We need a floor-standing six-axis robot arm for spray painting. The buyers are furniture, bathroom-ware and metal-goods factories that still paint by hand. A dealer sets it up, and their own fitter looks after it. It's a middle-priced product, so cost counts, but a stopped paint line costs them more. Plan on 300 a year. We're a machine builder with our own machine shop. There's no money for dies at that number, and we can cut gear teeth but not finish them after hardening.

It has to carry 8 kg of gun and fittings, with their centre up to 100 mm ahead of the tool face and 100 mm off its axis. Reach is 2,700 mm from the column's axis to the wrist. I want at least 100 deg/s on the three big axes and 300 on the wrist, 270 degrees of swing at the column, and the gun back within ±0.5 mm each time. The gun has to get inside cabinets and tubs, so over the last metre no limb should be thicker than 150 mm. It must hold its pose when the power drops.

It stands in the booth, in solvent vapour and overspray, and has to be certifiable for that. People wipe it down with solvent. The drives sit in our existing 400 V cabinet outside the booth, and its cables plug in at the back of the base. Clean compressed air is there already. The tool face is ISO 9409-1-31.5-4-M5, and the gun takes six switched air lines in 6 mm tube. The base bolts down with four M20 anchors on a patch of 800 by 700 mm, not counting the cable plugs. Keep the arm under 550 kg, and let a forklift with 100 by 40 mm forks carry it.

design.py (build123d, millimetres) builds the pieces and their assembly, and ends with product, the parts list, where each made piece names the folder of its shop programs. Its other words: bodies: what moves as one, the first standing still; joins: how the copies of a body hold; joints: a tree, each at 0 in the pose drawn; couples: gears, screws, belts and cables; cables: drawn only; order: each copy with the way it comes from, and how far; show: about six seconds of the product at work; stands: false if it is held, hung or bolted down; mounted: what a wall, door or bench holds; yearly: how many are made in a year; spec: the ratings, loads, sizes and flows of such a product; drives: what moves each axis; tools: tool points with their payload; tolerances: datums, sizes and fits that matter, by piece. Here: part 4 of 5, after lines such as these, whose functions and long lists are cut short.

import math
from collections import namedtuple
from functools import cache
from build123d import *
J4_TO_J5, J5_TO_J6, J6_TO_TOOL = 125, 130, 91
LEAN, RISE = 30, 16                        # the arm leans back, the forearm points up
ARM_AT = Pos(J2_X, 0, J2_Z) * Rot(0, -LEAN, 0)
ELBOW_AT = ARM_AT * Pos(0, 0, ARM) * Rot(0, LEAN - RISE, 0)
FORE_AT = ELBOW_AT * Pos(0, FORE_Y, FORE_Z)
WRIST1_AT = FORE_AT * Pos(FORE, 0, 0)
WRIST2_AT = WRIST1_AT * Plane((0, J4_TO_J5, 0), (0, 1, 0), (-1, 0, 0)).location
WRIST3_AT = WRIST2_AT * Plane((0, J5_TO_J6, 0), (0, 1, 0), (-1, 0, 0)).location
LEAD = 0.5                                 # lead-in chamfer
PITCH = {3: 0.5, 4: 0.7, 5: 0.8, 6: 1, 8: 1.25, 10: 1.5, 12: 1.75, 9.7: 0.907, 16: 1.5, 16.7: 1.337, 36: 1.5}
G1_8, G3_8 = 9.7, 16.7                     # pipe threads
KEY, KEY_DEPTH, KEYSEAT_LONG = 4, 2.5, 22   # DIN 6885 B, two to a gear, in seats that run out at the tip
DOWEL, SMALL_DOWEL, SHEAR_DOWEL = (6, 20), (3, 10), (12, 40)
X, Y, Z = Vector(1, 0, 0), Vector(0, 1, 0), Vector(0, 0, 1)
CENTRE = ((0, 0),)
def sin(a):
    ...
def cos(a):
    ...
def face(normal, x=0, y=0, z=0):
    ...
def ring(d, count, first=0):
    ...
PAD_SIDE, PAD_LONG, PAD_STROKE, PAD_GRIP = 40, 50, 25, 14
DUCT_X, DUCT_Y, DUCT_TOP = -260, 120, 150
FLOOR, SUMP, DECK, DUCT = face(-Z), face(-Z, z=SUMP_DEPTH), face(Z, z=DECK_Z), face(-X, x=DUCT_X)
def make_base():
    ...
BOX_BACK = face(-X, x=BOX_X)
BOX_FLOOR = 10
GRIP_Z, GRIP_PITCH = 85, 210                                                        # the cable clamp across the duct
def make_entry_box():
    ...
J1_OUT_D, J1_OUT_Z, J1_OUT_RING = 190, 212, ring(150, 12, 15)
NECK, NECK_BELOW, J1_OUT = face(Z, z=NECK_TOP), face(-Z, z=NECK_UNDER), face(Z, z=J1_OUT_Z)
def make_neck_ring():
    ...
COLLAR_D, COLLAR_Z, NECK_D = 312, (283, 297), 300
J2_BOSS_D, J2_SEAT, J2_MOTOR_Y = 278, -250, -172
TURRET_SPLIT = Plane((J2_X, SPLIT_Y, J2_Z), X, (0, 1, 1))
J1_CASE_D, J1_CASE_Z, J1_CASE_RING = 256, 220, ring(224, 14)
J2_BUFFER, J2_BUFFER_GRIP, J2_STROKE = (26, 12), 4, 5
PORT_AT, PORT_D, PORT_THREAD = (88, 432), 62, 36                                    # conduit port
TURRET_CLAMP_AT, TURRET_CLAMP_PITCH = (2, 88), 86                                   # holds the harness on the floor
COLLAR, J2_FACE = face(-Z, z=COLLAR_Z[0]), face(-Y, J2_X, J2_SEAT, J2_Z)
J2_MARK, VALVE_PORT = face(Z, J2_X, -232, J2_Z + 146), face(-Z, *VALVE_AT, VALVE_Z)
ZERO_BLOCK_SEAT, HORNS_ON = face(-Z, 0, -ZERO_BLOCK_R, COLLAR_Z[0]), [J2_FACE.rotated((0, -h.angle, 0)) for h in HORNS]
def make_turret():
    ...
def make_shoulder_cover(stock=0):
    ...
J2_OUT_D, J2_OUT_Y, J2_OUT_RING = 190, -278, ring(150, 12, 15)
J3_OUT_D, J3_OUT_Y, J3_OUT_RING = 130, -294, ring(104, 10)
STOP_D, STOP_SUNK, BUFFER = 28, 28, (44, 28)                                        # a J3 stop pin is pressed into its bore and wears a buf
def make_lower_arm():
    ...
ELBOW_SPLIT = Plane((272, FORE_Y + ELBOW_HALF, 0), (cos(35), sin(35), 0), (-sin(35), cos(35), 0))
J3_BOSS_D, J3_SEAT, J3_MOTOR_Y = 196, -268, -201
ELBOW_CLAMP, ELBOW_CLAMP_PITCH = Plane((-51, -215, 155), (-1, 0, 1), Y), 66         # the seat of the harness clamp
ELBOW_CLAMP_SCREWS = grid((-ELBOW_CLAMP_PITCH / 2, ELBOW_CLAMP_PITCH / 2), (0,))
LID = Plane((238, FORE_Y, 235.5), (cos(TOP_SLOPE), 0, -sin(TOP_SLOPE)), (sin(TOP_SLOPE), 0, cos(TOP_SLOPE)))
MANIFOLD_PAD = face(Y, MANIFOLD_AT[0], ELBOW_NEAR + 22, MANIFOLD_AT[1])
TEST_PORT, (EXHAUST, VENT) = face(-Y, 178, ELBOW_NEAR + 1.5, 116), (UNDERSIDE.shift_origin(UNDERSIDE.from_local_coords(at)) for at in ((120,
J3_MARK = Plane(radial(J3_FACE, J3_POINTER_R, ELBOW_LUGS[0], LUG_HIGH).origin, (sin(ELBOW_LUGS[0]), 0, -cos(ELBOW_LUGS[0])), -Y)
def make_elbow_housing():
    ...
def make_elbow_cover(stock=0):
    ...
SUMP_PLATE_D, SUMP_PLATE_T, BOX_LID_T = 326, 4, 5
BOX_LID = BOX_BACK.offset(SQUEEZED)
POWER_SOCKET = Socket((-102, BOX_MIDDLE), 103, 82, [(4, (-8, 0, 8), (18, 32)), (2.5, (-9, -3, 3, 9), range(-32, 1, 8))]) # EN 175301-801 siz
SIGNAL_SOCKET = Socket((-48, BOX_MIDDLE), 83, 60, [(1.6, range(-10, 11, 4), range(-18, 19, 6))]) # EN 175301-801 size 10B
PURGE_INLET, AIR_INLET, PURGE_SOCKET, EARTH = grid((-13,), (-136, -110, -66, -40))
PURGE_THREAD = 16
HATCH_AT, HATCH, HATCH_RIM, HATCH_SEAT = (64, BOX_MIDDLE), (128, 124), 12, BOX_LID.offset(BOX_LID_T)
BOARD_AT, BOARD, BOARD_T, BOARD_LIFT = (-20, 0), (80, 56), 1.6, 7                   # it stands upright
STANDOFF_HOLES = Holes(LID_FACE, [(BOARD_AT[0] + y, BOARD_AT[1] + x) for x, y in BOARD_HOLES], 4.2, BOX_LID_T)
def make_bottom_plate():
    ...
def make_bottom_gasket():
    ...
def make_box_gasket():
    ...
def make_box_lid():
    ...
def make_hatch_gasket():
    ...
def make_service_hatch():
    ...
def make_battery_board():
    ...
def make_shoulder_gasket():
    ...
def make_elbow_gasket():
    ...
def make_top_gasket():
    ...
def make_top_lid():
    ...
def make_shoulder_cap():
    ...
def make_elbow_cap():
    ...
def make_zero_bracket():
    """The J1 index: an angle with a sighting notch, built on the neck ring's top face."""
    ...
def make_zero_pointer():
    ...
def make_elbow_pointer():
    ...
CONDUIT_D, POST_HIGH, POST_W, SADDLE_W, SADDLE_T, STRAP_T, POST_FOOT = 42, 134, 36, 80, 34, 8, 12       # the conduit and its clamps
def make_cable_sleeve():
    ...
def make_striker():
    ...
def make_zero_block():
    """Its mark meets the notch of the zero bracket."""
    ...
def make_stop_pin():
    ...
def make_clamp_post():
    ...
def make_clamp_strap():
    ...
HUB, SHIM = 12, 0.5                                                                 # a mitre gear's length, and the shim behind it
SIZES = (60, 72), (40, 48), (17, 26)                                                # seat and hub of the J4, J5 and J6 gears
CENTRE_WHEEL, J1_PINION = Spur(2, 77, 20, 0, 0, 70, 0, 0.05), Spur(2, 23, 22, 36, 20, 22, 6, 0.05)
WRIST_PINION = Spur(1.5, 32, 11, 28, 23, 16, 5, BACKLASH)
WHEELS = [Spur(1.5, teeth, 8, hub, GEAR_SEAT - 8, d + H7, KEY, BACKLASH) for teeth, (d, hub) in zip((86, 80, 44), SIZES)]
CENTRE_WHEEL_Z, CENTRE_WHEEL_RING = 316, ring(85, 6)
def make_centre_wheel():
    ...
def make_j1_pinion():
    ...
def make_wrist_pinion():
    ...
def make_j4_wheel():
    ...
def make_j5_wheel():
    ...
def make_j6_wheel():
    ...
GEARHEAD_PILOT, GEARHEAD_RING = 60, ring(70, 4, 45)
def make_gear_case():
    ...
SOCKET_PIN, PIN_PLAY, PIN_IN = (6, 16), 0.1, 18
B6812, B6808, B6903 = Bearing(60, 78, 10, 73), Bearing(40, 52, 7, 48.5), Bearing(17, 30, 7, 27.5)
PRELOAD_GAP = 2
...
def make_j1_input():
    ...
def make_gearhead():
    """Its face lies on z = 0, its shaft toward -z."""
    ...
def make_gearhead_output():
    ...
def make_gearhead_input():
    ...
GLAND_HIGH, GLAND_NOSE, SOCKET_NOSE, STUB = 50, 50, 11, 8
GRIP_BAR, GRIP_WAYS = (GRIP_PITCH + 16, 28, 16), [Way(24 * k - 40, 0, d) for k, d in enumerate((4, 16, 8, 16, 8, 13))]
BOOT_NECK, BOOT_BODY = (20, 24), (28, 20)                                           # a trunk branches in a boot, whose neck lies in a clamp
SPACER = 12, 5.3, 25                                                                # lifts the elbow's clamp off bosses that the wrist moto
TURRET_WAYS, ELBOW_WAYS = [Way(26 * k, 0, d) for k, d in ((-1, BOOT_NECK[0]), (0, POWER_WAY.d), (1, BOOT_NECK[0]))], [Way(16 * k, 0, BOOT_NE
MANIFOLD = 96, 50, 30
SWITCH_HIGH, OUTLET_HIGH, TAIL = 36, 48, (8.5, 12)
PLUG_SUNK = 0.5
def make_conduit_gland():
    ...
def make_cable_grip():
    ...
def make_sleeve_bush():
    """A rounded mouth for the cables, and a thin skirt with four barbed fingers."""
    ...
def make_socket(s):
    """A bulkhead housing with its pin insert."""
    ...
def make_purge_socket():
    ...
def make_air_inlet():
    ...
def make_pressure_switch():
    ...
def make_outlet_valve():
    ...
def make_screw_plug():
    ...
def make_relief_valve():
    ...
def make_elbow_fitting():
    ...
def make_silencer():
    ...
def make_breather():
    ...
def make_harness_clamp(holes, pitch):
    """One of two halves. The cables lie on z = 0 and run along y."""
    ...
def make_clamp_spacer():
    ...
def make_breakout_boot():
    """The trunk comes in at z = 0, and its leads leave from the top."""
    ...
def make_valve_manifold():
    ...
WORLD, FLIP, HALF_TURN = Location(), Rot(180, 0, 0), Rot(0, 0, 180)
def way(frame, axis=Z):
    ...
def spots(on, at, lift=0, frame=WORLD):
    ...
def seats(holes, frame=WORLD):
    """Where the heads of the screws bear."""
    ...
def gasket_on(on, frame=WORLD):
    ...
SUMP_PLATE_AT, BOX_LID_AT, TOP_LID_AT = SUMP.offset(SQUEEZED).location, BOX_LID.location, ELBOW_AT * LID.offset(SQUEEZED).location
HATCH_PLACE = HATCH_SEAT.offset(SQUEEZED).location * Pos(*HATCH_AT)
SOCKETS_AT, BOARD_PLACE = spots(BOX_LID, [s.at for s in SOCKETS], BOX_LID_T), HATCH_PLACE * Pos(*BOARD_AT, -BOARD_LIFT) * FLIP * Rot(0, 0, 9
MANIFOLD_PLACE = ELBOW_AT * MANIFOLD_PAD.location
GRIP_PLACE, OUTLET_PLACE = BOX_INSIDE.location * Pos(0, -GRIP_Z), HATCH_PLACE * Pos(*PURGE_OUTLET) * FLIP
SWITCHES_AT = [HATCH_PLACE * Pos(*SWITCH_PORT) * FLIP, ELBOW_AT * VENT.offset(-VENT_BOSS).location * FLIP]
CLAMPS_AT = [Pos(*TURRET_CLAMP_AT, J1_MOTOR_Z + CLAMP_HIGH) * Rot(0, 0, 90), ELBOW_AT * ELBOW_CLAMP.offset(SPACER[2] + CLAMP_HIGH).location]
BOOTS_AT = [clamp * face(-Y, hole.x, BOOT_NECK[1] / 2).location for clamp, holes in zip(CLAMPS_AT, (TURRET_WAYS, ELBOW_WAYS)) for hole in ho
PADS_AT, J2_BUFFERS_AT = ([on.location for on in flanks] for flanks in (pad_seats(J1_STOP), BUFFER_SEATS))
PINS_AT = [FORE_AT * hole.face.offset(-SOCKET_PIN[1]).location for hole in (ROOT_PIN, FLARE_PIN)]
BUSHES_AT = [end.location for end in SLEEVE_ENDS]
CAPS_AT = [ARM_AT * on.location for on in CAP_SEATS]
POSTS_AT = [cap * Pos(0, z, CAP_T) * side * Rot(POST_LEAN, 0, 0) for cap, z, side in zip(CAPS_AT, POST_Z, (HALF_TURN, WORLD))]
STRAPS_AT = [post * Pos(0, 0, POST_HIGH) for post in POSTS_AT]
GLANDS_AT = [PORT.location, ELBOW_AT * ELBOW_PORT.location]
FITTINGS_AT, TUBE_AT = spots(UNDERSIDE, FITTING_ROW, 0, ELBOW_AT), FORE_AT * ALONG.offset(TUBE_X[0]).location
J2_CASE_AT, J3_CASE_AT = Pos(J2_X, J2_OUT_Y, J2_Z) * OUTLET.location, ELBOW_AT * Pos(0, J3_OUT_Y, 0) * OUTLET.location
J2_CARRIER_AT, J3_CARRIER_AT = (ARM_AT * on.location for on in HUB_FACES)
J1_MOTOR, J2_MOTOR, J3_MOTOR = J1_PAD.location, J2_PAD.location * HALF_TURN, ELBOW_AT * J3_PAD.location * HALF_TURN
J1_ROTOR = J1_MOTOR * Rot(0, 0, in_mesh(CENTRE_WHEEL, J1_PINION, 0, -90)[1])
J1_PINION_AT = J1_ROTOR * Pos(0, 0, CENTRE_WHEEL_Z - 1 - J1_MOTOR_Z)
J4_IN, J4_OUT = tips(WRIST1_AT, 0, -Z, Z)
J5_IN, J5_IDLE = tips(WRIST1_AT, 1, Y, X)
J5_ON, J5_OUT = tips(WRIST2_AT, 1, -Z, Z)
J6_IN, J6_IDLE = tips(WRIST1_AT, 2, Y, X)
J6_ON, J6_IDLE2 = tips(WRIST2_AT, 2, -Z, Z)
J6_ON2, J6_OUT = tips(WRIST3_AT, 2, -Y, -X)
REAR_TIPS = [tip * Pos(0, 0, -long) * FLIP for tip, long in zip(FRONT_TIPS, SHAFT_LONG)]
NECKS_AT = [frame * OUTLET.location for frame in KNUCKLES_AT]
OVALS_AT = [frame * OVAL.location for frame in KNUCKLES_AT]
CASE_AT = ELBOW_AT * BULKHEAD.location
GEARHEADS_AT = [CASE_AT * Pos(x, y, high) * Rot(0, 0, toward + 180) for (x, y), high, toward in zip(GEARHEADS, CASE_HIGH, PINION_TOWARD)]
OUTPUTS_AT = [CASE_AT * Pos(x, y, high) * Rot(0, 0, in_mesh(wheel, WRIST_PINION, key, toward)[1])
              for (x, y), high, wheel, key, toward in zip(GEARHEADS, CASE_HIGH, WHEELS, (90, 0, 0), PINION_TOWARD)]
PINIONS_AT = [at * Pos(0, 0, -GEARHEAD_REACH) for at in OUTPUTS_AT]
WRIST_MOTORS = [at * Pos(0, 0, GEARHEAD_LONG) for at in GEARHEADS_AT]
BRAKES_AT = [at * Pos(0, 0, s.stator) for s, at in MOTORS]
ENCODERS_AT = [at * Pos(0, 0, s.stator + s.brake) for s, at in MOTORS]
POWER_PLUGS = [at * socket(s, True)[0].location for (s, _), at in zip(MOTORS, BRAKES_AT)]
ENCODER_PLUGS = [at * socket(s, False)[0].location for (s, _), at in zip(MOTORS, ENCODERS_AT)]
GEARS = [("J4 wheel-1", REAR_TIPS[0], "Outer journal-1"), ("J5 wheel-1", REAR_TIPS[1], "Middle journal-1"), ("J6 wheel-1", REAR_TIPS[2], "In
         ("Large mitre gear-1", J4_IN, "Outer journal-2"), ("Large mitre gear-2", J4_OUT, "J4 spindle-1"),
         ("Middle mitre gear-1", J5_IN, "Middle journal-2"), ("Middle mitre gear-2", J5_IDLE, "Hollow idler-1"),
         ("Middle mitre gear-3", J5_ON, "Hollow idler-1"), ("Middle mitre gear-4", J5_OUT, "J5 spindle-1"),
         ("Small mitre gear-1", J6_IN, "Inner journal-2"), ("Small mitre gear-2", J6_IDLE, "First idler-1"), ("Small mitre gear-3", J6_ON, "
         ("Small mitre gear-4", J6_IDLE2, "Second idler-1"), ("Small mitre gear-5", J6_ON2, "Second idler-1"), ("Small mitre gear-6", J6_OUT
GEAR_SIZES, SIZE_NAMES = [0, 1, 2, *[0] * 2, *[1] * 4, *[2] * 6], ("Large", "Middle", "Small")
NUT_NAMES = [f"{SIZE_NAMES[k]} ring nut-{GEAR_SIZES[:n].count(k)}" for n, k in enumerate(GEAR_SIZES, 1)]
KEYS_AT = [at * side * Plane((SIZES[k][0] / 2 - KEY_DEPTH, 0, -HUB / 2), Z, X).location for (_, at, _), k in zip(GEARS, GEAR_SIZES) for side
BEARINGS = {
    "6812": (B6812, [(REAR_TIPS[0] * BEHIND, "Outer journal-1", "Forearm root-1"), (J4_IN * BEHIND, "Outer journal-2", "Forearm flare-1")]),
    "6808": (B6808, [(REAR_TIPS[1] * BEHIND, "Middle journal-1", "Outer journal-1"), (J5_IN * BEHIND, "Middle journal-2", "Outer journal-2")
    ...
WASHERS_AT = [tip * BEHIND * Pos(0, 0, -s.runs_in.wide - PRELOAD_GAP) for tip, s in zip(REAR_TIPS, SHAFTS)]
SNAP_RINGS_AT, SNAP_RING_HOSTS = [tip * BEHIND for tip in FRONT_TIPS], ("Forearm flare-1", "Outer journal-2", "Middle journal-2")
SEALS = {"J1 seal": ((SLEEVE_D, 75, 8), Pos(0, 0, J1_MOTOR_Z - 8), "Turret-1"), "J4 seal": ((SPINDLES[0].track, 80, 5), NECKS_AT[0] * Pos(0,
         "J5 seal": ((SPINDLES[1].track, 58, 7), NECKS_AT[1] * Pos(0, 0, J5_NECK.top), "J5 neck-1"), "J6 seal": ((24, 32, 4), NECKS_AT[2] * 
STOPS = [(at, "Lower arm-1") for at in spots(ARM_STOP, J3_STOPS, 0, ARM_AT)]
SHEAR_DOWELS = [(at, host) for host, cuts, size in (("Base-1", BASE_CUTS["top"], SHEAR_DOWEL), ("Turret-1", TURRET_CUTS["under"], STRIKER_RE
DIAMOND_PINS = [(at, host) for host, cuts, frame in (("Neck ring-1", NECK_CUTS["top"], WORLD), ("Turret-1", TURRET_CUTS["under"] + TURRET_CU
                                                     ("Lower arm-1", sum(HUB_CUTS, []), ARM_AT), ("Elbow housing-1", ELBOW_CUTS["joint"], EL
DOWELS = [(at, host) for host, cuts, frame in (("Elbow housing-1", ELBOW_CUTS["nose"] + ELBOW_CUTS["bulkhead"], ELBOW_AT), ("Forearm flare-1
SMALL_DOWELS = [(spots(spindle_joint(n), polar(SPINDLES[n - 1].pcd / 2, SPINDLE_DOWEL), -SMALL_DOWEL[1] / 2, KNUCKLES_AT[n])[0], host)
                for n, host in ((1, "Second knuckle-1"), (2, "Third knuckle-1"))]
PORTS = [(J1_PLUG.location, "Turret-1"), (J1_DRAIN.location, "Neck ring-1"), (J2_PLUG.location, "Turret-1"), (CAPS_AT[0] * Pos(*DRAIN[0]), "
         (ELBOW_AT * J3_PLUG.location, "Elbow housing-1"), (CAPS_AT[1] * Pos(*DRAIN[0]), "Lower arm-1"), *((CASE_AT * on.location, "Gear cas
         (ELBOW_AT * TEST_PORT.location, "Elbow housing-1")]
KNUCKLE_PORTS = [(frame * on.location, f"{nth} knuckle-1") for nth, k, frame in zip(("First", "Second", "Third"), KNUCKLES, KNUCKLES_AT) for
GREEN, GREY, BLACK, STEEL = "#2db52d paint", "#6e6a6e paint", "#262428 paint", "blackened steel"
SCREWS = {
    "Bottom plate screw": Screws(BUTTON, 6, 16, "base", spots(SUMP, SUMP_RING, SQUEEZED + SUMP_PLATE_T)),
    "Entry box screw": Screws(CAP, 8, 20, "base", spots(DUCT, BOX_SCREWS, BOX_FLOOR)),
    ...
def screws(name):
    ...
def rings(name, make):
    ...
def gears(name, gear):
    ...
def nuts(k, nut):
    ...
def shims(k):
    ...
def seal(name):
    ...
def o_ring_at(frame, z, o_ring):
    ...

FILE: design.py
if __name__ == "__main__":
    assembly = Compound(children=[
        WORLD * make_base(),  # Base-1
        gasket_on(SUMP) * make_bottom_gasket(),  # Bottom gasket-1
        SUMP_PLATE_AT * make_bottom_plate(),  # Bottom plate-1
        WORLD * make_entry_box(),  # Entry box-1
        gasket_on(BOX_BACK) * make_box_gasket(),  # Box gasket-1
        BOX_LID_AT * make_box_lid(),  # Box lid-1
        gasket_on(HATCH_SEAT) * Pos(*HATCH_AT) * make_hatch_gasket(),  # Hatch gasket-1
        HATCH_PLACE * make_service_hatch(),  # Service hatch-1
        *[at * FLIP * make_standoff() for at in seats(STANDOFF_HOLES, HATCH_PLACE)],  # Standoff
        BOARD_PLACE * make_battery_board(),  # Battery board-1
        SOCKETS_AT[0] * make_socket(POWER_SOCKET),  # Power socket-1
        SOCKETS_AT[1] * make_socket(SIGNAL_SOCKET),  # Signal socket-1
        BOX_LID_AT * Pos(*PURGE_SOCKET, BOX_LID_T) * make_purge_socket(),  # Purge socket-1
        *[at * make_air_inlet() for at in spots(BOX_LID, (AIR_INLET, PURGE_INLET), BOX_LID_T)],  # Air inlet
        *[at * make_pressure_switch() for at in SWITCHES_AT],  # Pressure switch
        OUTLET_PLACE * make_outlet_valve(),  # Purge outlet valve-1
        GRIP_PLACE * make_cable_grip(),  # Cable grip-1
        BOX_LID_AT * Pos(*EARTH) * FLIP * make_earth_nut(),  # Earth nut-1
        WORLD * make_neck_ring(),  # Neck ring-1
        NECK.location * make_zero_bracket(),  # Zero bracket-1
        *[at * make_stop_pad() for at in PADS_AT],  # Stop pad
        *[at * make_j2_buffer() for at in J2_BUFFERS_AT],  # J2 buffer
        *[at * make_stop_pin() for at, _ in STOPS],  # Stop pin
        *[at * make_buffer() for at, _ in STOPS],  # Stop buffer
        WORLD * make_cable_sleeve(),  # Cable sleeve-1
        *[at * make_sleeve_bush() for at in BUSHES_AT],  # Sleeve bush
        WORLD * make_j1_carrier(),  # J1 reducer carrier-1
        WORLD * make_j1_case(),  # J1 reducer case-1
        WORLD * make_j1_input(),  # J1 reducer input-1
        o_ring_at(WORLD, COLLAR_Z[0], J1_O_RING),  # J1 O-ring-1
        Pos(0, 0, CENTRE_WHEEL_Z) * make_centre_wheel(),  # Centre wheel-1
        WORLD * make_turret(),  # Turret-1
        seal("J1 seal"),  # J1 seal-1
        COLLAR.location * make_striker(),  # Striker-1
        *[at * make_shear_dowel() for at, _ in SHEAR_DOWELS],  # Shear dowel
        ZERO_BLOCK_SEAT.location * make_zero_block(),  # Zero block-1
        J2_MARK.location * make_zero_pointer(),  # Zero pointer-1
        VALVE_PORT.location * make_relief_valve(),  # Relief valve-1
        *[CLAMPS_AT[0] * side * make_harness_clamp(TURRET_WAYS, TURRET_CLAMP_PITCH) for side in (FLIP, WORLD)],  # Turret clamp
        *[at * make_breakout_boot() for at in BOOTS_AT],  # Breakout boot
        J1_PINION_AT * make_j1_pinion(),  # J1 pinion-1
        J1_MOTOR * make_stator(J1_SERVO),  # J1 stator-1
        J1_ROTOR * make_rotor(J1_SERVO),  # J1 rotor-1
        BRAKES_AT[0] * make_brake(J1_SERVO),  # J1 brake-1
        ENCODERS_AT[0] * make_encoder(J1_SERVO),  # J1 encoder-1
        J2_MOTOR * make_stator(J2_SERVO),  # J2 stator-1
        J2_MOTOR * make_rotor(J2_SERVO),  # J2 rotor-1
        BRAKES_AT[1] * make_brake(J2_SERVO),  # J2 brake-1
        ENCODERS_AT[1] * make_encoder(J2_SERVO),  # J2 encoder-1
        J2_CASE_AT * make_reducer_case(J2_REDUCER),  # J2 reducer case-1
        J2_CARRIER_AT * make_reducer_carrier(J2_REDUCER),  # J2 reducer carrier-1
        J2_CASE_AT * HALF_TURN * make_reducer_input(J2_REDUCER),  # J2 reducer input-1
        o_ring_at(J2_CASE_AT, J2_SEAT - J2_OUT_Y, J2_REDUCER.o_ring),  # J2 O-ring-1
        gasket_on(TURRET_SPLIT) * make_shoulder_gasket(),  # Shoulder gasket-1
        WORLD * make_shoulder_cover(),  # Shoulder cover-1
        ARM_AT * make_lower_arm(),  # Lower arm-1
        CAPS_AT[0] * make_shoulder_cap(),  # Shoulder cap-1
        CAPS_AT[1] * make_elbow_cap(),  # Elbow cap-1
        *[at * make_clamp_post() for at in POSTS_AT],  # Clamp post
        *[at * make_clamp_strap() for at in STRAPS_AT],  # Clamp strap
        *[at * make_conduit_gland() for at in GLANDS_AT],  # Conduit gland
        *[at * Pos(0, 0, -PLUG_SUNK) * make_screw_plug() for at, _ in PORTS],  # Screw plug
        *[at * Pos(0, 0, -PLUG_SUNK) * make_screw_plug() for at, _ in KNUCKLE_PORTS],  # Knuckle plug
        J3_CASE_AT * make_reducer_case(J3_REDUCER),  # J3 reducer case-1
        J3_CARRIER_AT * make_reducer_carrier(J3_REDUCER),  # J3 reducer carrier-1
        J3_CASE_AT * HALF_TURN * make_reducer_input(J3_REDUCER),  # J3 reducer input-1
        o_ring_at(J3_CASE_AT, J3_SEAT - J3_OUT_Y, J3_REDUCER.o_ring),  # J3 O-ring-1
        J3_MOTOR * make_stator(J3_SERVO),  # J3 stator-1
        J3_MOTOR * make_rotor(J3_SERVO),  # J3 rotor-1
        BRAKES_AT[2] * make_brake(J3_SERVO),  # J3 brake-1
        ENCODERS_AT[2] * make_encoder(J3_SERVO),  # J3 encoder-1
        ELBOW_AT * make_elbow_housing(),  # Elbow housing-1
        gasket_on(ELBOW_SPLIT, ELBOW_AT) * make_elbow_gasket(),  # Elbow gasket-1
        ELBOW_AT * make_elbow_cover(),  # Elbow cover-1
        gasket_on(LID, ELBOW_AT) * make_top_gasket(),  # Top gasket-1
        TOP_LID_AT * make_top_lid(),  # Top lid-1
        MANIFOLD_PLACE * make_valve_manifold(),  # Valve manifold-1
        *[at * make_elbow_fitting() for at in FITTINGS_AT],  # Air fitting
        ELBOW_AT * EXHAUST.location * make_silencer(),  # Exhaust silencer-1
        ELBOW_AT * VENT.location * make_breather(),  # Breather-1
        *[at * make_clamp_spacer() for at in spots(ELBOW_CLAMP, ELBOW_CLAMP_SCREWS, 0, ELBOW_AT)],  # Clamp spacer
        *[CLAMPS_AT[1] * side * make_harness_clamp(ELBOW_WAYS, ELBOW_CLAMP_PITCH) for side in (FLIP, WORLD)],  # Elbow clamp
        ELBOW_AT * J3_MARK.location * make_elbow_pointer(),  # Elbow pointer-1
        CASE_AT * make_gear_case(),  # Gear case-1
        *[at * make_dowel(DOWEL) for at, _ in DOWELS],  # Dowel
        *[at * make_diamond_pin() for at, _ in DIAMOND_PINS],  # Diamond pin
        *[at * make_dowel(SMALL_DOWEL) for at, _ in SMALL_DOWELS],  # Small dowel
        *[at * make_gearhead() for at in GEARHEADS_AT],  # Gearhead
        *[at * make_gearhead_output() for at in OUTPUTS_AT],  # Gearhead output
        *[at * make_gearhead_input() for at in GEARHEADS_AT],  # Gearhead input
        *[at * make_wrist_pinion() for at in PINIONS_AT],  # Wrist pinion
        *[at * make_stator(WRIST_SERVO) for at in WRIST_MOTORS],  # Wrist stator
        *[at * make_rotor(WRIST_SERVO) for at in WRIST_MOTORS],  # Wrist rotor
        *[at * make_brake(WRIST_SERVO) for at in BRAKES_AT[3:]],  # Wrist brake
        *[at * make_encoder(WRIST_SERVO) for at in ENCODERS_AT[3:]],  # Wrist encoder
        *[at * make_plug(J1_SERVO.plug) for at in POWER_PLUGS[:3]],  # Power plug
        *[at * make_plug(SMALL_PLUG) for at in POWER_PLUGS[3:]],  # Wrist power plug
        *[at * make_plug(SMALL_PLUG) for at in ENCODER_PLUGS],  # Encoder plug
        FORE_AT * make_forearm_root(),  # Forearm root-1
        TUBE_AT * make_forearm_tube(),  # Forearm tube-1
        FORE_AT * make_forearm_flare(),  # Forearm flare-1
        *[at * make_dowel(SOCKET_PIN) for at in PINS_AT],  # Socket pin
        *[at * make_outer_journal() for at in (REAR_TIPS[0], J4_IN)],  # Outer journal
        *[at * make_middle_journal() for at in (REAR_TIPS[1], J5_IN)],  # Middle journal
        *[at * make_inner_journal() for at in (REAR_TIPS[2], J6_IN)],  # Inner journal
        J4_IN * Pos(0, 0, tube_start(SHAFTS[0]) - SHAFT_LONG[0]) * make_outer_tube(),  # Outer tube-1
        J5_IN * Pos(0, 0, tube_start(SHAFTS[1]) - SHAFT_LONG[1]) * make_middle_tube(),  # Middle tube-1
        J6_IN * Pos(0, 0, tube_start(SHAFTS[2]) - SHAFT_LONG[2]) * make_inner_tube(),  # Inner tube-1
        REAR_TIPS[0] * FLIP * make_j4_wheel(),  # J4 wheel-1
        REAR_TIPS[1] * FLIP * make_j5_wheel(),  # J5 wheel-1
        REAR_TIPS[2] * FLIP * make_j6_wheel(),  # J6 wheel-1
        *gears("Large", make_large_mitre_gear()),  # Large mitre gear
        *gears("Middle", make_middle_mitre_gear()),  # Middle mitre gear
        *gears("Small", make_small_mitre_gear()),  # Small mitre gear
        *[at * make_key() for at in KEYS_AT],  # Key
        *nuts(0, make_large_ring_nut()),  # Large ring nut
        *nuts(1, make_middle_ring_nut()),  # Middle ring nut
        *nuts(2, make_small_ring_nut()),  # Small ring nut
        *shims(0),  # Large shim
        *shims(1),  # Middle shim
        *shims(2),  # Small shim
        WASHERS_AT[0] * make_wave_washer(0),  # Wave washer-1
        WASHERS_AT[1] * make_wave_washer(1),  # Middle wave washer-1
        WASHERS_AT[2] * make_wave_washer(2),  # Small wave washer-1
        SNAP_RINGS_AT[0] * make_snap_ring(B6812),  # Large snap ring-1
        SNAP_RINGS_AT[1] * make_snap_ring(B6808),  # Middle snap ring-1
        SNAP_RINGS_AT[2] * make_snap_ring(B6903),  # Small snap ring-1
        J4_OUT * make_j4_spindle(),  # J4 spindle-1
        J5_OUT * make_j5_spindle(),  # J5 spindle-1
        WRIST1_AT * make_first_knuckle(),  # First knuckle-1
        WRIST2_AT * make_second_knuckle(),  # Second knuckle-1
        WRIST3_AT * make_third_knuckle(),  # Third knuckle-1
        OVALS_AT[0] * make_first_oval(),  # First oval-1
        *[at * FLIP * make_weld_stud() for at in spots(OVAL, oval_screws(KNUCKLES[0]), 0, WRIST1_AT)],  # Weld stud
        OVALS_AT[1] * make_second_oval(),  # Second oval-1
        OVALS_AT[2] * make_third_oval(),  # Third oval-1
        NECKS_AT[0] * make_j4_bearing_seat(),  # J4 bearing seat-1
        NECKS_AT[0] * make_j4_seal_cap(),  # J4 seal cap-1
        NECKS_AT[1] * make_j5_bearing_seat(),  # J5 bearing seat-1
        NECKS_AT[1] * make_j5_neck(),  # J5 neck-1
        NECKS_AT[2] * make_j6_neck(),  # J6 neck-1
        NECKS_AT[2] * make_j6_seal_cap(),  # J6 seal cap-1
        NECKS_AT[2] * HALF_TURN * make_tool_flange(),  # Tool flange-1
        J5_IDLE * make_hollow_idler(),  # Hollow idler-1
        J6_IDLE * make_first_idler(),  # First idler-1
        J6_IDLE2 * make_second_idler(),  # Second idler-1
        seal("J4 seal"),  # J4 seal-1
        seal("J5 seal"),  # J5 seal-1
        seal("J6 seal"),  # J6 seal-1
        *rings("6812", make_inner_ring),  # 6812 inner ring
        *rings("6812", make_outer_ring),  # 6812 outer ring
        *rings("6808", make_inner_ring),  # 6808 inner ring
        *rings("6808", make_outer_ring),  # 6808 outer ring
        *rings("6903", make_inner_ring),  # 6903 inner ring
        *rings("6903", make_outer_ring),  # 6903 outer ring
        *rings("6003", make_inner_ring),  # 6003 inner ring
        *rings("6003", make_outer_ring),  # 6003 outer ring
        *rings("6804", make_inner_ring),  # 6804 inner ring
        *rings("6804", make_outer_ring),  # 6804 outer ring
        *rings("J4 roller", make_inner_ring),  # J4 roller inner ring
        *rings("J4 roller", make_outer_ring),  # J4 roller outer ring
        *rings("J5 roller", make_inner_ring),  # J5 roller inner ring
        *rings("J5 roller", make_outer_ring),  # J5 roller outer ring
        *screws("Bottom plate screw"),  # Bottom plate screw
        *screws("Entry box screw"),  # Entry box screw
        *screws("Cable grip screw"),  # Cable grip screw
        *screws("Box lid screw"),  # Box lid screw
        *screws("Socket screw"),  # Socket screw
        *screws("Hatch screw"),  # Hatch screw
        *screws("Board screw"),  # Board screw
        *screws("Earth screw"),  # Earth screw
        *screws("Deck screw"),  # Deck screw
        *screws("Bracket screw"),  # Bracket screw
        *screws("J1 pad screw"),  # J1 pad screw
        *screws("J1 carrier screw"),  # J1 carrier screw
        *screws("Sleeve screw"),  # Sleeve screw
        *screws("Centre wheel screw"),  # Centre wheel screw
        *screws("J1 case screw"),  # J1 case screw
        *screws("Striker screw"),  # Striker screw
        *screws("Zero block screw"),  # Zero block screw
        *screws("J2 pad screw"),  # J2 pad screw
        *screws("J1 set screw"),  # J1 set screw
        *screws("J1 motor screw"),  # J1 motor screw
        *screws("Turret clamp screw"),  # Turret clamp screw
        *screws("J2 case screw"),  # J2 case screw
        *screws("J2 motor screw"),  # J2 motor screw
        *screws("Pointer screw"),  # Pointer screw
        *screws("Shoulder cover screw"),  # Shoulder cover screw
        *screws("J2 output screw"),  # J2 output screw
        *screws("J3 output screw"),  # J3 output screw
        *screws("Post screw"),  # Post screw
        *screws("Strap screw"),  # Strap screw
        *screws("J3 case screw"),  # J3 case screw
        *screws("J3 motor screw"),  # J3 motor screw
        *screws("Gearhead screw"),  # Gearhead screw
        *screws("Gear case screw"),  # Gear case screw
        *screws("Wrist motor screw"),  # Wrist motor screw

        *screws("Manifold screw"),  # Manifold screw
        *screws("Elbow clamp screw"),  # Elbow clamp screw
        *screws("Elbow pointer screw"),  # Elbow pointer screw
        *screws("Tube screw"),  # Tube screw
        *screws("Top lid screw"),  # Top lid screw
        *screws("Blanking screw"),  # Blanking screw
        *screws("Elbow cover screw"),  # Elbow cover screw
        *screws("Root screw"),  # Root screw
        *screws("Collar screw"),  # Collar screw
        *screws("Flare screw"),  # Flare screw
        *screws("J4 neck screw"),  # J4 neck screw
        *screws("J4 spindle screw"),  # J4 spindle screw
        *screws("J5 spindle screw"),  # J5 spindle screw
        *screws("J5 neck screw"),  # J5 neck screw
        *screws("J6 neck screw"),  # J6 neck screw
        *screws("J6 cap screw"),  # J6 cap screw
        *screws("J4 set screw"),  # J4 set screw
        *screws("J5 set screw"),  # J5 set screw
        *screws("J6 set screw"),  # J6 set screw
        *screws("First oval screw"),  # First oval screw
        *screws("Second oval screw"),  # Second oval screw
        *screws("Third oval screw"),  # Third oval screw
    ])


# ---------------------------------------------------------------- the product
def copies(name, *numbers):
    return [f"{name}-{n}" for n in numbers or range(1, len(SCREWS[name].places) + 1)]


def ones(*names):
    return [f"{name}-1" for name in names]


def xyz(v):
    return [round(c, 4) + 0 for c in v]


def thread(male, d, on, at, long):
    """Threads that start on a face: a male one stands out of it, a female one goes in."""
    return [{"male": male, "d": d, "pitch": PITCH.get(d, FINE_PITCH), "from": xyz(on.from_local_coords((x, y, 0))),
             "to": xyz(on.from_local_coords((x, y, long if male else -long)))} for x, y in at]


def stub(d, long):
    return thread(True, d, face(-Z), CENTRE, long)


def made(material, finishes):
    return {name: {"folder": name.lower().replace(" ", "_"), "material": material, "finish": finish} for finish, names in finishes.items() for name in names}


def bought(what, finish, grams, threads=(), **more):
    return {"bought": what, "finish": finish, "grams": grams, **({"threads": list(threads)} if threads else {}), **more}


def servo_pieces(name, what, s, grams):
    socket_thread = lambda power: thread(True, socket(s, power)[1], socket(s, power)[0], CENTRE, PLUG_THREAD)
    return {f"{name} stator": bought(what, "black paint", grams[0]), f"{name} rotor": bought(what, "steel", grams[1]),
            f"{name} brake": bought(what, "black paint", grams[2], socket_thread(True)), f"{name} encoder": bought(what, "red plastic", grams[3], socket_thread(False))}


def reducer_pieces(name, what, r, grams):
    return {f"{name} reducer case": bought(what, GREEN, grams[0]), f"{name} reducer input": bought(what, "steel", grams[2]),
            f"{name} reducer carrier": bought(what, GREEN, grams[1], thread(False, r.out_screw, face(-Z), r.out_ring, OUT_THREAD)),
            f"{name} O-ring": {"bought": "ORING {}x{}".format(*r.o_ring), "material": "rubber FKM"}}


def plug_piece(what, d, grams):
    return bought(what, "nickel", grams, thread(False, d, face(-Z), CENTRE, PLUG_THREAD + 0.5))


J1_UNIT, GEARHEAD_UNIT = "hollow cycloidal reducer 45:1, 1200 N m, with main bearings", "planetary gearbox 80 mm 10:1, 38 N m"
WASHER_NAMES = "Wave washer", "Middle wave washer", "Small wave washer"
RING_NAMES = {"6812": ("ball bearing 6812-2RS 60x78x10", 32, 72), "6808": ("ball bearing 6808-2RS 40x52x7", 10, 23),
              "J4 roller": ("crossed roller bearing RB6013 60x90x13", 95, 205), "J5 roller": ("crossed roller bearing RB4010 40x65x10", 50, 110)}
PIECES = {
    **made("ductile iron", {GREEN: ["Base", "Neck ring", "Turret", "Lower arm"]}),
    **made("aluminium A356", {GREEN: ["Entry box", "Elbow housing", "Forearm root", "Forearm flare"], GREY: ["Shoulder cover", "Elbow cover"],
                              BLACK: ["First knuckle", "Second knuckle", "Third knuckle"]}),
    **made("aluminium 6061-T6", {GREEN: ["Box lid", "Service hatch", "Top lid", "Shoulder cap", "Elbow cap", "Forearm tube"], "aluminium": ["Gear case"],
                                 BLACK: ["Clamp post", "Clamp strap", "Second oval", "Third oval",
                                         "J4 bearing seat", "J4 seal cap", "J5 bearing seat", "J5 neck", "J6 neck", "J6 seal cap"]}),
    **made("aluminium 5052-H32", {BLACK: ["First oval"]}),
    **made("mild steel S235", {GREEN: ["Bottom plate", "Zero block"]}),
    **made("alloy steel 42CrMo4", {GREEN: ["Striker", "Stop pin"], STEEL: ["J4 spindle", "J5 spindle"]}),
    **made("structural steel S355", {GREEN: ["Zero bracket", "Zero pointer", "Elbow pointer"], "steel": ["Outer tube", "Middle tube", "Inner tube", "Outer journal", "Middle journal", "Inner journal"]}),
    **made("steel C45", {"steel": ["Cable sleeve", "Hollow idler", "First idler", "Second idler", "Large ring nut", "Middle ring nut", "Small ring nut"]}),
    **made("case-hardening steel 16MnCr5", {"steel": ["Centre wheel", "J1 pinion", "Wrist pinion", "J4 wheel", "J5 wheel", "J6 wheel",
                                                      "Large mitre gear", "Middle mitre gear", "Small mitre gear"]}),
    **made("stainless steel 420", {"stainless steel": ["Tool flange"]}),
    **{f"{name} gasket": bought(f"{name.lower()} gasket, cut to drawing from soft expanded PTFE sheet 2 thick", "#f0f0ec plastic", grams)
       for name, grams in (("Bottom", 47), ("Box", 26), ("Hatch", 10), ("Shoulder", 89), ("Elbow", 67), ("Top", 12))},
    **made("FR4", {"green plastic": ["Battery board"]}),
    **servo_pieces("J1", "AC servo motor 130 mm 400 V 3 kW 3000 rpm with 24 V brake, absolute encoder and thermal protector", J1_SERVO, (6400, 2700, 2000, 700)),
    **servo_pieces("J2", "AC servo motor 180 mm 400 V 5 kW 3000 rpm with 24 V brake, absolute encoder and thermal protector", J2_SERVO, (13500, 6200, 4300, 1200)),
    **servo_pieces("J3", "AC servo motor 130 mm 400 V 2 kW 3000 rpm with 24 V brake, absolute encoder and thermal protector", J3_SERVO, (5000, 2100, 2000, 700)),
    **servo_pieces("Wrist", "AC servo motor 80 mm 400 V 750 W 3000 rpm with 24 V brake, absolute encoder and thermal protector", WRIST_SERVO, (1750, 700, 650, 200)),
    "J1 reducer case": bought(J1_UNIT, GREEN, 11500), "J1 O-ring": {"bought": "ORING {}x{}".format(*J1_O_RING), "material": "rubber FKM"},
    "J1 reducer carrier": bought(J1_UNIT, GREEN, 13000, thread(False, 10, face(-Z, z=J1_OUT_Z), J1_OUT_RING, OUT_THREAD)),
    "J1 reducer input": bought(J1_UNIT, "steel", 1300, thread(False, 6, face(Z, z=CENTRE_WHEEL_Z), CENTRE_WHEEL_RING, 14)),
    **reducer_pieces("J2", "cycloidal reducer 153:1, 2000 N m, with main bearings and input gear", J2_REDUCER, (9000, 14000, 650)),
    **reducer_pieces("J3", "cycloidal reducer 153:1, 800 N m, with main bearings and input gear", J3_REDUCER, (4300, 6000, 300)),
    "Gearhead": bought(GEARHEAD_UNIT, "aluminium", 1650, thread(False, 6, face(-Z), GEARHEAD_RING, 11) + thread(False, 6, face(Z, z=GEARHEAD_LONG), ring(WRIST_SERVO.pcd, 4, 45), 14)),
    "Gearhead output": bought(GEARHEAD_UNIT, "steel", 290), "Gearhead input": bought(GEARHEAD_UNIT, "steel", 130),
    "Power plug": plug_piece("keyed M23 motor plug 630 V 30 A", J1_SERVO.plug, 90), "Wrist power plug": plug_piece("keyed M12 motor plug 630 V 12 A", SMALL_PLUG, 15),
    "Encoder plug": plug_piece("keyed M12 encoder plug, 8 poles", SMALL_PLUG, 15),
    "Power socket": bought("sealed, coded heavy-duty connector, bulkhead housing size 16B, with 6 pins 690 V 40 A, 20 pins 500 V 16 A and earth", "grey paint", 330),
    "Signal socket": bought("sealed, coded heavy-duty connector, bulkhead housing size 10B, with 42 pins 250 V 10 A and screen", "grey paint", 210),
    "Purge socket": bought("A-coded M12 panel socket for intrinsically safe circuits, 4 poles, thread M16", "blue plastic", 18, stub(PURGE_THREAD, STUB)),
    "Air inlet": bought("push-in bulkhead fitting G1/8 for 8 mm tube", "nickel", 22, stub(G1_8, STUB)),
    "Pressure switch": bought("differential pressure switch 2 kPa, G1/8, 24 V", "black plastic", 45, stub(G1_8, 5)),
    "Purge outlet valve": bought("purge outlet valve 4 kPa with flow switch 24 V and spark arrestor, G3/8", "black plastic", 140, stub(G3_8, BOX_LID_T)),
    "Relief valve": bought("purge air relief valve 8 kPa with spark arrestor, G3/8", GREEN, 230, stub(G3_8, 12)),
    **{name: bought("taper screw plug DIN 906 R1/8", finish, 4, stub(G1_8, STUB)) for name, finish in (("Screw plug", GREEN), ("Knuckle plug", STEEL))},
    "Air fitting": bought("push-in bulkhead swivel elbow G1/8, for 6 mm tube outside and 4 mm tube inside", "#1c7a1c paint", 26, stub(G1_8, STUB)),
    "Exhaust silencer": bought("bulkhead exhaust silencer G1/8, push-in for 6 mm tube inside", "black plastic", 12, stub(G1_8, STUB)),
    "Breather": bought("sintered breather G1/8", "black plastic", 6, stub(G1_8, STUB)),
    "Conduit gland": bought("sealed conduit gland M36 for NW36 conduit, with a split insert of five grips and a purge way", "black plastic", 210, stub(PORT_THREAD, 18)),
    "Cable grip": bought("cable strain relief bar with six split grommets", "black plastic", 110),
    "Sleeve bush": bought("flanged snap-in cable bush 52x44, with four locking fingers", "black plastic", 12, material="PA6"),
    "Turret clamp": bought("half of a cable clamp block for 20, 16 and 20 mm", "black plastic", 30, material="PA6"),
    "Elbow clamp": bought("half of a twin cable clamp block for 20 mm", "black plastic", 24, material="PA6"),
    "Clamp spacer": bought("spacer sleeve {}x{}x{}".format(*SPACER), "aluminium", 6),
    "Breakout boot": bought("adhesive-lined heat-shrink breakout boot, shrunk on the harness", "black plastic", 14),
    "Valve manifold": bought("manifold of six solenoid valves 24 V 1 W, with push-in ports, a piped exhaust and a purge air nozzle", "aluminium", 360),
    "Stop pad": bought(f"polyurethane crash pad {PAD_SIDE}x{PAD_SIDE}x{PAD_LONG}, 60 Shore D, 900 J in {PAD_STROKE} mm", "#2db52d plastic", 90, material="TPU"),
    "J2 buffer": bought("polyurethane buffer pad {0}x{0}x{1}, 60 Shore D".format(*J2_BUFFER), "grey plastic", 9, material="TPU"),
    "Stop buffer": bought(f"polyurethane buffer sleeve {BUFFER[0]}x{STOP_D}x{BUFFER[1]}, 95 Shore A", "#2db52d plastic", 30, material="TPU"),
    "Shear dowel": bought("hardened dowel pin ISO 8734 {}x{}".format(*SHEAR_DOWEL), "steel", 35), "Socket pin": {"bought": "ISO2338 {}x{}".format(*SOCKET_PIN), "finish": GREEN},
    "Standoff": bought("blind self-clinching standoff M3, 12 long", "stainless steel", 1, thread(False, 3, face(Z, z=BOX_LID_T + BOARD_LIFT), CENTRE, STANDOFF_THREAD)),
    "Weld stud": bought("tapped weld stud ISO 13918 IT M3 {}x{}, AlMg3".format(*OVAL_BUSH), "aluminium", 0.5, thread(False, 3, face(Z, z=OVAL_BUSH[1]), CENTRE, OVAL_THREAD), material="aluminium 5052-H32"),
    "Diamond pin": bought("hardened diamond locating pin {}x{}, head {}".format(*DOWEL, DIAMOND_HEAD), "steel", 3.5),
    "Dowel": {"bought": "ISO2338 {}x{}".format(*DOWEL)}, "Small dowel": {"bought": "ISO2338 {}x{}".format(*SMALL_DOWEL)}, "Earth nut": {"bought": "ISO4032 M8", "finish": "brass"},
    "Key": bought(f"parallel key DIN 6885 B {KEY}x{KEY}x{HUB}", "steel", 1.5, material="steel C45"),
    **{f"{name} shim": bought(f"shim ring {d}x{rim}x{SHIM}, picked from a set in steps of 0.02", "steel", grams, material="spring steel")
       for name, (d, _), rim, grams in zip(SIZE_NAMES, SIZES, SHIM_D, (3, 1.3, 0.6))},
    **{name: bought(f"nested wave spring {bore}x{d}, free height 3.5, {force} N at {PRELOAD_GAP}", STEEL, grams, material="spring steel")
       for name, (bore, d), force, grams in zip(WASHER_NAMES, WAVE_WASHERS, PRELOADS, (7, 2.8, 1.3))},
    **{f"{name} snap ring": bought(f"snap ring for bores SB {b.d}x{s.thick}, picked to leave under 0.05 of end float", STEEL, grams, material="spring steel", flexible=True)
       for name, (b, s), grams in zip(SIZE_NAMES, SNAP_RINGS.items(), (10, 4, 1.3))},
    **{name: bought("rotary shaft seal {}x{}x{}, with a PTFE lip in a stainless steel case".format(*sizes), "stainless steel", grams)
       for (name, (sizes, _, _)), grams in zip(SEALS.items(), (35, 15, 15, 4))},
    **{f"{name} {side} ring": bought(RING_NAMES[name][0], "steel", RING_NAMES[name][k]) if name in RING_NAMES else {"bought": f"BEARING {name}"}
       for name in BEARINGS for k, side in ((1, "inner"), (2, "outer"))},
    # The O-rings are FKM in a jacket of FEP. Steel cap screws are class 12.9. All are set with thread locker, which also seals the through holes and pipe threads
    **{name: {"bought": f"{s.kind} M{s.d}x{s.long}", "finish": s.finish} for name, s in SCREWS.items()}}

# The threads that made pieces screw together by. Ring nuts are set with thread locker.
SHAFT_ENDS = {**{f"{name} journal": journal(s)[1] for name, s in zip(("Outer", "Middle", "Inner"), SHAFTS)}, "J4 spindle": spindle(0)[1], "J5 spindle": spindle(1)[1],
              "Hollow idler": idler(1, J4_TO_J5)[1], "First idler": idler(2, J4_TO_J5)[1], "Second idler": idler(2, J5_TO_J6)[1], "Tool flange": [TOOL_END]}
for name, ends in SHAFT_ENDS.items():
    PIECES[name]["threads"] = [t for end in ends for t in thread(True, end.d, end.face.offset(LEAD), CENTRE, LIP - LEAD)]
for name, (d, _) in zip(SIZE_NAMES, SIZES):
    PIECES[f"{name} ring nut"]["threads"] = thread(False, d, face(Z, z=NUT_T), CENTRE, NUT_T)

BODIES = {
    "base": ones("Base", "Neck ring", "Cable sleeve") + copies("Stop pad", 1, 2),
    "turret": ones("Turret", "J1 reducer case", "J1 O-ring", "Striker", "Zero block", "Zero pointer", "Relief valve", "Shoulder gasket", "Shoulder cover",
                   "J2 reducer case", "J2 O-ring", "Conduit gland", "J1 stator", "J1 brake", "J1 encoder", "J2 stator", "J2 brake", "J2 encoder")
    + copies("J2 buffer", 1, 2) + [copy for name in ("Power plug", "Encoder plug", "Turret clamp", "Breakout boot") for copy in copies(name, 1, 2)],
    "centre wheel": ones("Centre wheel", "J1 reducer input"), "J1 rotor": ones("J1 rotor", "J1 pinion"),
    "J2 rotor": ones("J2 rotor", "J2 reducer input"), "J3 rotor": ones("J3 rotor", "J3 reducer input"),
    "lower arm": ones("Lower arm", "J2 reducer carrier", "J3 reducer carrier", "Shoulder cap", "Elbow cap")
    + copies("Clamp post", 1, 2) + copies("Clamp strap", 1, 2),
    "elbow": ones("Elbow housing", "Elbow gasket", "Elbow cover", "Top gasket", "Top lid", "J3 reducer case", "J3 O-ring", "J3 stator", "J3 brake", "J3 encoder",
                  "Gear case", "Valve manifold", "Exhaust silencer", "Breather", "Elbow pointer",
                  "Forearm root", "Forearm tube", "Forearm flare", "First knuckle", "First oval", "J4 bearing seat", "J4 seal cap")
    + [copy for name in ("Gearhead", "Wrist stator", "Wrist brake", "Wrist encoder", "Wrist power plug") for copy in copies(name, 1, 2, 3)]
    + copies("Conduit gland", 2) + copies("Pressure switch", 2) + copies("Air fitting", *range(1, 7))
    + copies("Power plug", 3) + copies("Encoder plug", 3, 4, 5, 6) + copies("Breakout boot", 3, 4) + [copy for name in ("Clamp spacer", "Elbow clamp", "Socket pin", "Weld stud") for copy in copies(name, 1, 2)],
    **{f"J{k + 3} pinion": copies("Wrist pinion", k) + copies("Gearhead output", k) for k in (1, 2, 3)},
    **{f"J{k + 3} rotor": copies("Wrist rotor", k) + copies("Gearhead input", k) for k in (1, 2, 3)},
    **{f"{name.lower()} shaft": copies(f"{name} journal", 1, 2) + ones(f"{name} tube") for name in ("Outer", "Middle", "Inner")},
    "second knuckle": ones("J4 spindle", "Second knuckle", "Second oval", "J5 bearing seat", "J5 neck"),
    "third knuckle": ones("J5 spindle", "Third knuckle", "Third oval", "J6 neck", "J6 seal cap"),
    "hollow idler": ones("Hollow idler"), "first idler": ones("First idler"), "second idler": ones("Second idler"), "tool": ones("Tool flange")}


def hosted(name, places):
    return [(f"{name}-{n}", host) for n, (_, host) in enumerate(places, 1)]


def bearing_rings(side):
    return [(f"{name} {side} ring-{n}", shaft if side == "inner" else housing) for name, (_, places) in BEARINGS.items() for n, (_, shaft, housing) in enumerate(places, 1)]


def gear_parts(n):
    """The shim (behind a mitre gear only), the keys, the gear and the nut on one shaft end."""
    name = GEARS[n][0]
    return [[name.replace("mitre gear", "shim")]] * ("mitre" in name) + [copies("Key", 2 * n + 1, 2 * n + 2), [name], [NUT_NAMES[n]]]


# What is pressed on or into what, and what else each piece carries.
PRESSED = [*bearing_rings("inner"), *((f"{name}-1", housing) for name, (_, _, housing) in SEALS.items()), *hosted("Dowel", DOWELS), *hosted("Diamond pin", DIAMOND_PINS), *hosted("Small dowel", SMALL_DOWELS),
           *hosted("Shear dowel", SHEAR_DOWELS), *hosted("Stop pin", STOPS), *((f"Stop buffer-{n}", f"Stop pin-{n}") for n in range(1, len(STOPS) + 1))]
SNAPPED = [(f"{name} snap ring-1", host) for name, host in zip(SIZE_NAMES, SNAP_RING_HOSTS)] + [(bush, "Cable sleeve-1") for bush in copies("Sleeve bush", 1, 2)]
CARRIED = [*bearing_rings("outer"), *zip(ones(*WASHER_NAMES), ("Forearm root-1", "Outer journal-1", "Middle journal-1")), *hosted("Screw plug", PORTS), *hosted("Knuckle plug", KNUCKLE_PORTS),
           *((copy, shaft) for n, (_, _, shaft) in enumerate(GEARS) for part in gear_parts(n) for copy in part)]
for copy, host in PRESSED + SNAPPED + CARRIED:
    next(body for body in BODIES.values() if host in body).append(copy)
for name, s in SCREWS.items():
    BODIES[s.body] += copies(name)


def hinge(name, on, moves, frame, axis=Z, **more):
    return {"name": name, "type": "hinge", "on": on, "moves": moves, "at": xyz(frame.position), "axis": [c + 0 for c in way(frame, axis)], **more}


def idle(body, on, frame, axis=Z):
    return hinge(body, on, body, frame, axis)


def couple(follows, drive, ratio, *between, **more):
    return {"follows": follows, "drive": drive, "ratio": ratio, "between": list(between), **more}


# J2 and J3 are measured from the pose as drawn: +120/-45 from upright, and 95 up and 80 down from square.
JOINTS = [
    hinge("J1", "base", "turret", Pos(0, 0, J1_CASE_Z), range=[-150, 150]),
    hinge("J2", "turret", "lower arm", J2_CASE_AT, range=[LEAN - 45, LEAN + 120]),
    hinge("J3", "lower arm", "elbow", J3_CASE_AT, range=[RISE - LEAN - 95, RISE - LEAN + 80]),
    hinge("J4", "elbow", "second knuckle", NECKS_AT[0] * Pos(0, 0, 60), range=[-360, 360]),
    hinge("J5", "second knuckle", "third knuckle", NECKS_AT[1] * Pos(0, 0, 60), range=[-360, 360]),
    hinge("J6", "third knuckle", "tool", NECKS_AT[2] * Pos(0, 0, 50), range=[-360, 360]),
    idle("centre wheel", "turret", Pos(0, 0, CENTRE_WHEEL_Z)), idle("J1 rotor", "turret", J1_MOTOR), idle("J2 rotor", "turret", J2_MOTOR), idle("J3 rotor", "elbow", J3_MOTOR),
    idle("outer shaft", "elbow", J4_IN), idle("middle shaft", "outer shaft", J5_IN), idle("inner shaft", "middle shaft", J6_IN),
    idle("hollow idler", "second knuckle", J5_ON), idle("first idler", "hollow idler", J6_ON), idle("second idler", "third knuckle", J6_ON2),
    *(idle(f"J{k + 4} {part}", "elbow", at, -Z) for k in range(3) for part, at in (("pinion", OUTPUTS_AT[k]), ("rotor", WRIST_MOTORS[k])))]
COUPLES = [
    couple("centre wheel", "J1", J1_RATIO, "J1 reducer input-1", "J1 reducer carrier-1", unit=True),
    couple("J1 rotor", "centre wheel", -CENTRE_WHEEL.teeth / J1_PINION.teeth, "J1 pinion-1", "Centre wheel-1"),
    couple("J2 rotor", "J2", J2_REDUCER.ratio, "J2 reducer input-1", "J2 reducer carrier-1", unit=True),
    couple("J3 rotor", "J3", J3_REDUCER.ratio, "J3 reducer input-1", "J3 reducer carrier-1", unit=True),
    couple("outer shaft", "J4", 1, *copies("Large mitre gear", 1, 2)),
    couple("hollow idler", "J5", 1, *copies("Middle mitre gear", 3, 4)), couple("middle shaft", "hollow idler", 1, *copies("Middle mitre gear", 1, 2)),
    couple("second idler", "J6", 1, *copies("Small mitre gear", 5, 6)), couple("first idler", "second idler", 1, *copies("Small mitre gear", 3, 4)),
    couple("inner shaft", "first idler", 1, *copies("Small mitre gear", 1, 2)),
    # The shafts are nested, so the J5 pinion really turns with J4 + J5, and the J6 pinion with J4 + J5 + J6; each follows one joint here
    *(stage for k, name in enumerate(("outer", "middle", "inner"), 1) for stage in (
        couple(f"J{k + 3} pinion", f"{name} shaft", -WHEELS[k - 1].teeth / WRIST_PINION.teeth, f"Wrist pinion-{k}", f"J{k + 3} wheel-1"),
        couple(f"J{k + 3} rotor", f"J{k + 3} pinion", GEARHEAD_RATIO, f"Gearhead input-{k}", f"Gearhead output-{k}", unit=True)))]


def drive(joint, name, n, rated, peak, speed, **more):
    return {"joint": joint, "by": [f"{name} stator-{n}", f"{name} rotor-{n}"], "rated": rated, "peak": peak, "speed": speed, "brake": True, **more}


BEND = 3.5                                                                          # bend radius, in diameters
FRAMES, GRIP_X = {"lower arm": ARM_AT, "elbow": ELBOW_AT}, DUCT_X - BOX_FLOOR - GRIP_BAR[2]
PURGE_NOZZLE = Vector(212, -205, 35)                                                # on the manifold, in the front of the elbow
POWER, SIGNAL, AIR, EARTH_WIRE, SAFE = "orange plastic", "grey plastic", "blue plastic", "yellow plastic", "#6cb8f0 plastic"      # light blue marks the intrinsically safe circuit


def cable(d, finish, *runs):
    """A cable from corner to corner, with its bends rounded. Each run lists the corners that one body carries."""
    corners = sum(runs, [])
    through = lambda body, point, heading: [body, xyz(point), xyz(heading)]
    legs = [(b - a).normalized() for (_, a), (_, b) in zip(corners, corners[1:])]
    points = [through(*corners[0], legs[0])]
    for (body, corner), before, after in zip(corners[1:], legs, legs[1:]):
        half = before.get_angle(after) / 2
        back, sag = BEND * d * sin(half) / cos(half), BEND * d * (1 / cos(half) - 1)
        points += [through(body, corner - before * back, before), through(body, corner + (after - before).normalized() * sag, (before + after).normalized()),
                   through(body, corner + after * back, after)] if half > 1 else [through(body, corner, after)]
    return {"d": d, "finish": finish, "through": points + [through(*corners[-1], legs[-1])]}


def run(body, *points, frame=None):
    frame = frame or FRAMES.get(body, WORLD)
    return [(body, (frame * Pos(p)).position) for p in points]


def curve(body, *stations):
    """A hose through points of one body, each with its heading."""
    frame = FRAMES.get(body, WORLD)
    return [[body, xyz((frame * Pos(point)).position), xyz(way(frame, Vector(heading).normalized()))] for point, heading in stations]


def from_plug(body, at, d, straight):
    return run(body, (0, 0, 2 * d), (0, 0, 2 * d + straight), frame=at)


def from_lid(at, depth, straight, frame=BOX_LID_AT):
    return run("base", (*at, -depth), (*at, -depth - straight), frame=frame)


def from_socket(at, du, dv, straight):
    return from_lid((at[0] + du, at[1] + dv), SOCKET_NOSE - BOX_LID_T, straight)


def to_hatch(at, depth, straight):
    return from_lid(at, depth, straight, HATCH_PLACE)[::-1]


def to_grip(n, straight):
    return run("base", (GRIP_X - straight, GRIP_WAYS[n].x, GRIP_Z), (GRIP_X, GRIP_WAYS[n].x, GRIP_Z))


def through_grip(n):
    """The straight that a cable runs through the grip."""
    return run("base", (GRIP_X, GRIP_WAYS[n].x, GRIP_Z), (DUCT_X + 10, GRIP_WAYS[n].x, GRIP_Z))


def up_the_sleeve(x, y, low, high):
    return run("base", (x, y, low), (x, y, J1_OUT_Z)) + run("turret", (x, y, high))


def to_boot(n, straight):
    return run(("turret", "elbow")[n // 2], (0, 0, -straight), (0, 0, 0), frame=BOOTS_AT[n])


def from_boot(n, x, y, straight):
    top = BOOT_NECK[1] + BOOT_BODY[1]
    return run(("turret", "elbow")[n // 2], (x, y, top), (x, y, top + straight), frame=BOOTS_AT[n])


def from_gland(body, hole, straight):
    return run(body, (hole.x, hole.y, GLAND_HIGH), (hole.x, hole.y, -GLAND_NOSE - straight), frame=GLANDS_AT[body == "elbow"])


def to_plug(body, at, d, straight):
    return from_plug(body, at, d, straight)[::-1]


def wrist_lead(d, finish, start, corner, plug, straight):
    return cable(d, finish, start, run("elbow", corner), to_plug("elbow", plug, SMALL_PLUG, straight))


def to_bulkhead(at):
    return run("elbow", (0, 0, -STUB - TAIL[1] - 20), (0, 0, -STUB), frame=at)


def through_clamp(n):
    return [["lower arm", xyz((STRAPS_AT[n] * Pos(0, y * (-1, 1)[n])).position), xyz(way(STRAPS_AT[n], Y * (-1, 1)[n]))] for y in (-POST_W / 2, POST_W / 2)]


def gun_air(k):
    x, y, z = MANIFOLD_PAD.origin + Vector(13 * (k - 2.5), MANIFOLD[2] / 2, -MANIFOLD[1] / 2)
    return cable(4, AIR, run("elbow", (x, y, z), (x, y, z - 15)), to_bulkhead(FITTINGS_AT[k]))


# Electrics. The drives, the contactors, the purge controller and the stop circuit are in the cabinet, which is left out.
# The harness is one piece, with no terminal or splice in the motor and encoder cores: they run from the sockets' crimped pins to the plugs,
# and a trunk branches into its leads in a boot. Power and signals have separate trunks and boots.
#   Motor rails, 3 x 400 V from six servo drives: J1 7 A (21 peak), J2 11 A (30 peak), J3 5 A (15 peak); J4 to J6 are limited to 2.6, 1.9 and 1.4 A.
#     The power socket's six 40 A pins, the first trunk, its boot in the turret, then a lead and plug to J1 (1.5 mm2) and J2 (2.5 mm2).
#     Twelve of its 16 A pins, the second trunk, the conduit, its boot in the elbow, then a lead and plug to J3 (1.5 mm2) and J4 to J6 (0.75 mm2).
#   Brake rail, 24 V 4 A from the drives' brake outputs: six feeds and two shared returns on the other 16 A pins, and two cores in each motor lead.
#     The stop button ramps the drives down, then drops the contactors and this rail.
#   Encoder rail, 5 V 1 A from the drives, with the data and thermal pairs: 24 pins of the signal socket, the signal trunk, its two boots, a lead and plug to each encoder.
#   Backup rail, 3.4 V 0.3 mA from the battery board, which limits a short to 35 mA: two bridged pins of the signal socket, and a pair to each encoder.
#   Valve rail, 24 V 0.3 A from the process board: seven pins of the signal socket, the signal trunk, a lead from its boot in the elbow to the manifold.
#   Purge, to the controller's barrier inputs by the purge socket and light blue cables of its own: the outlet valve's flow switch times the purge before the contactors may close;
#     the pressure switches of the base and of the elbow are in series, and a loss of pressure at either cuts all rails but the backup.
#   Earth: from the power socket to the stud on the lid, on to the base, and a core in each motor lead.
# The trunks are held by the grip in the base and by the clamp in the turret; J1 twists the 1.1 m between them.
CABLES = [
    # A trunk's jacket ends at the grip. Its cores lie in a service loop, so the lid can stand off the box while they are fitted.
    cable(12, POWER, from_socket(POWER_SOCKET.at, -8, -28, 43), to_grip(1, 42.5)),
    cable(12, POWER, from_socket(POWER_SOCKET.at, 0, 12, 43), to_grip(3, 42.5)),
    cable(9, SIGNAL, from_socket(SIGNAL_SOCKET.at, 10, -6, 28), to_grip(5, 40)),
    cable(16, POWER, through_grip(1), up_the_sleeve(-10, -8, GRIP_Z, 651), run("turret", (-64, 109, 643)), to_boot(1, 57)),
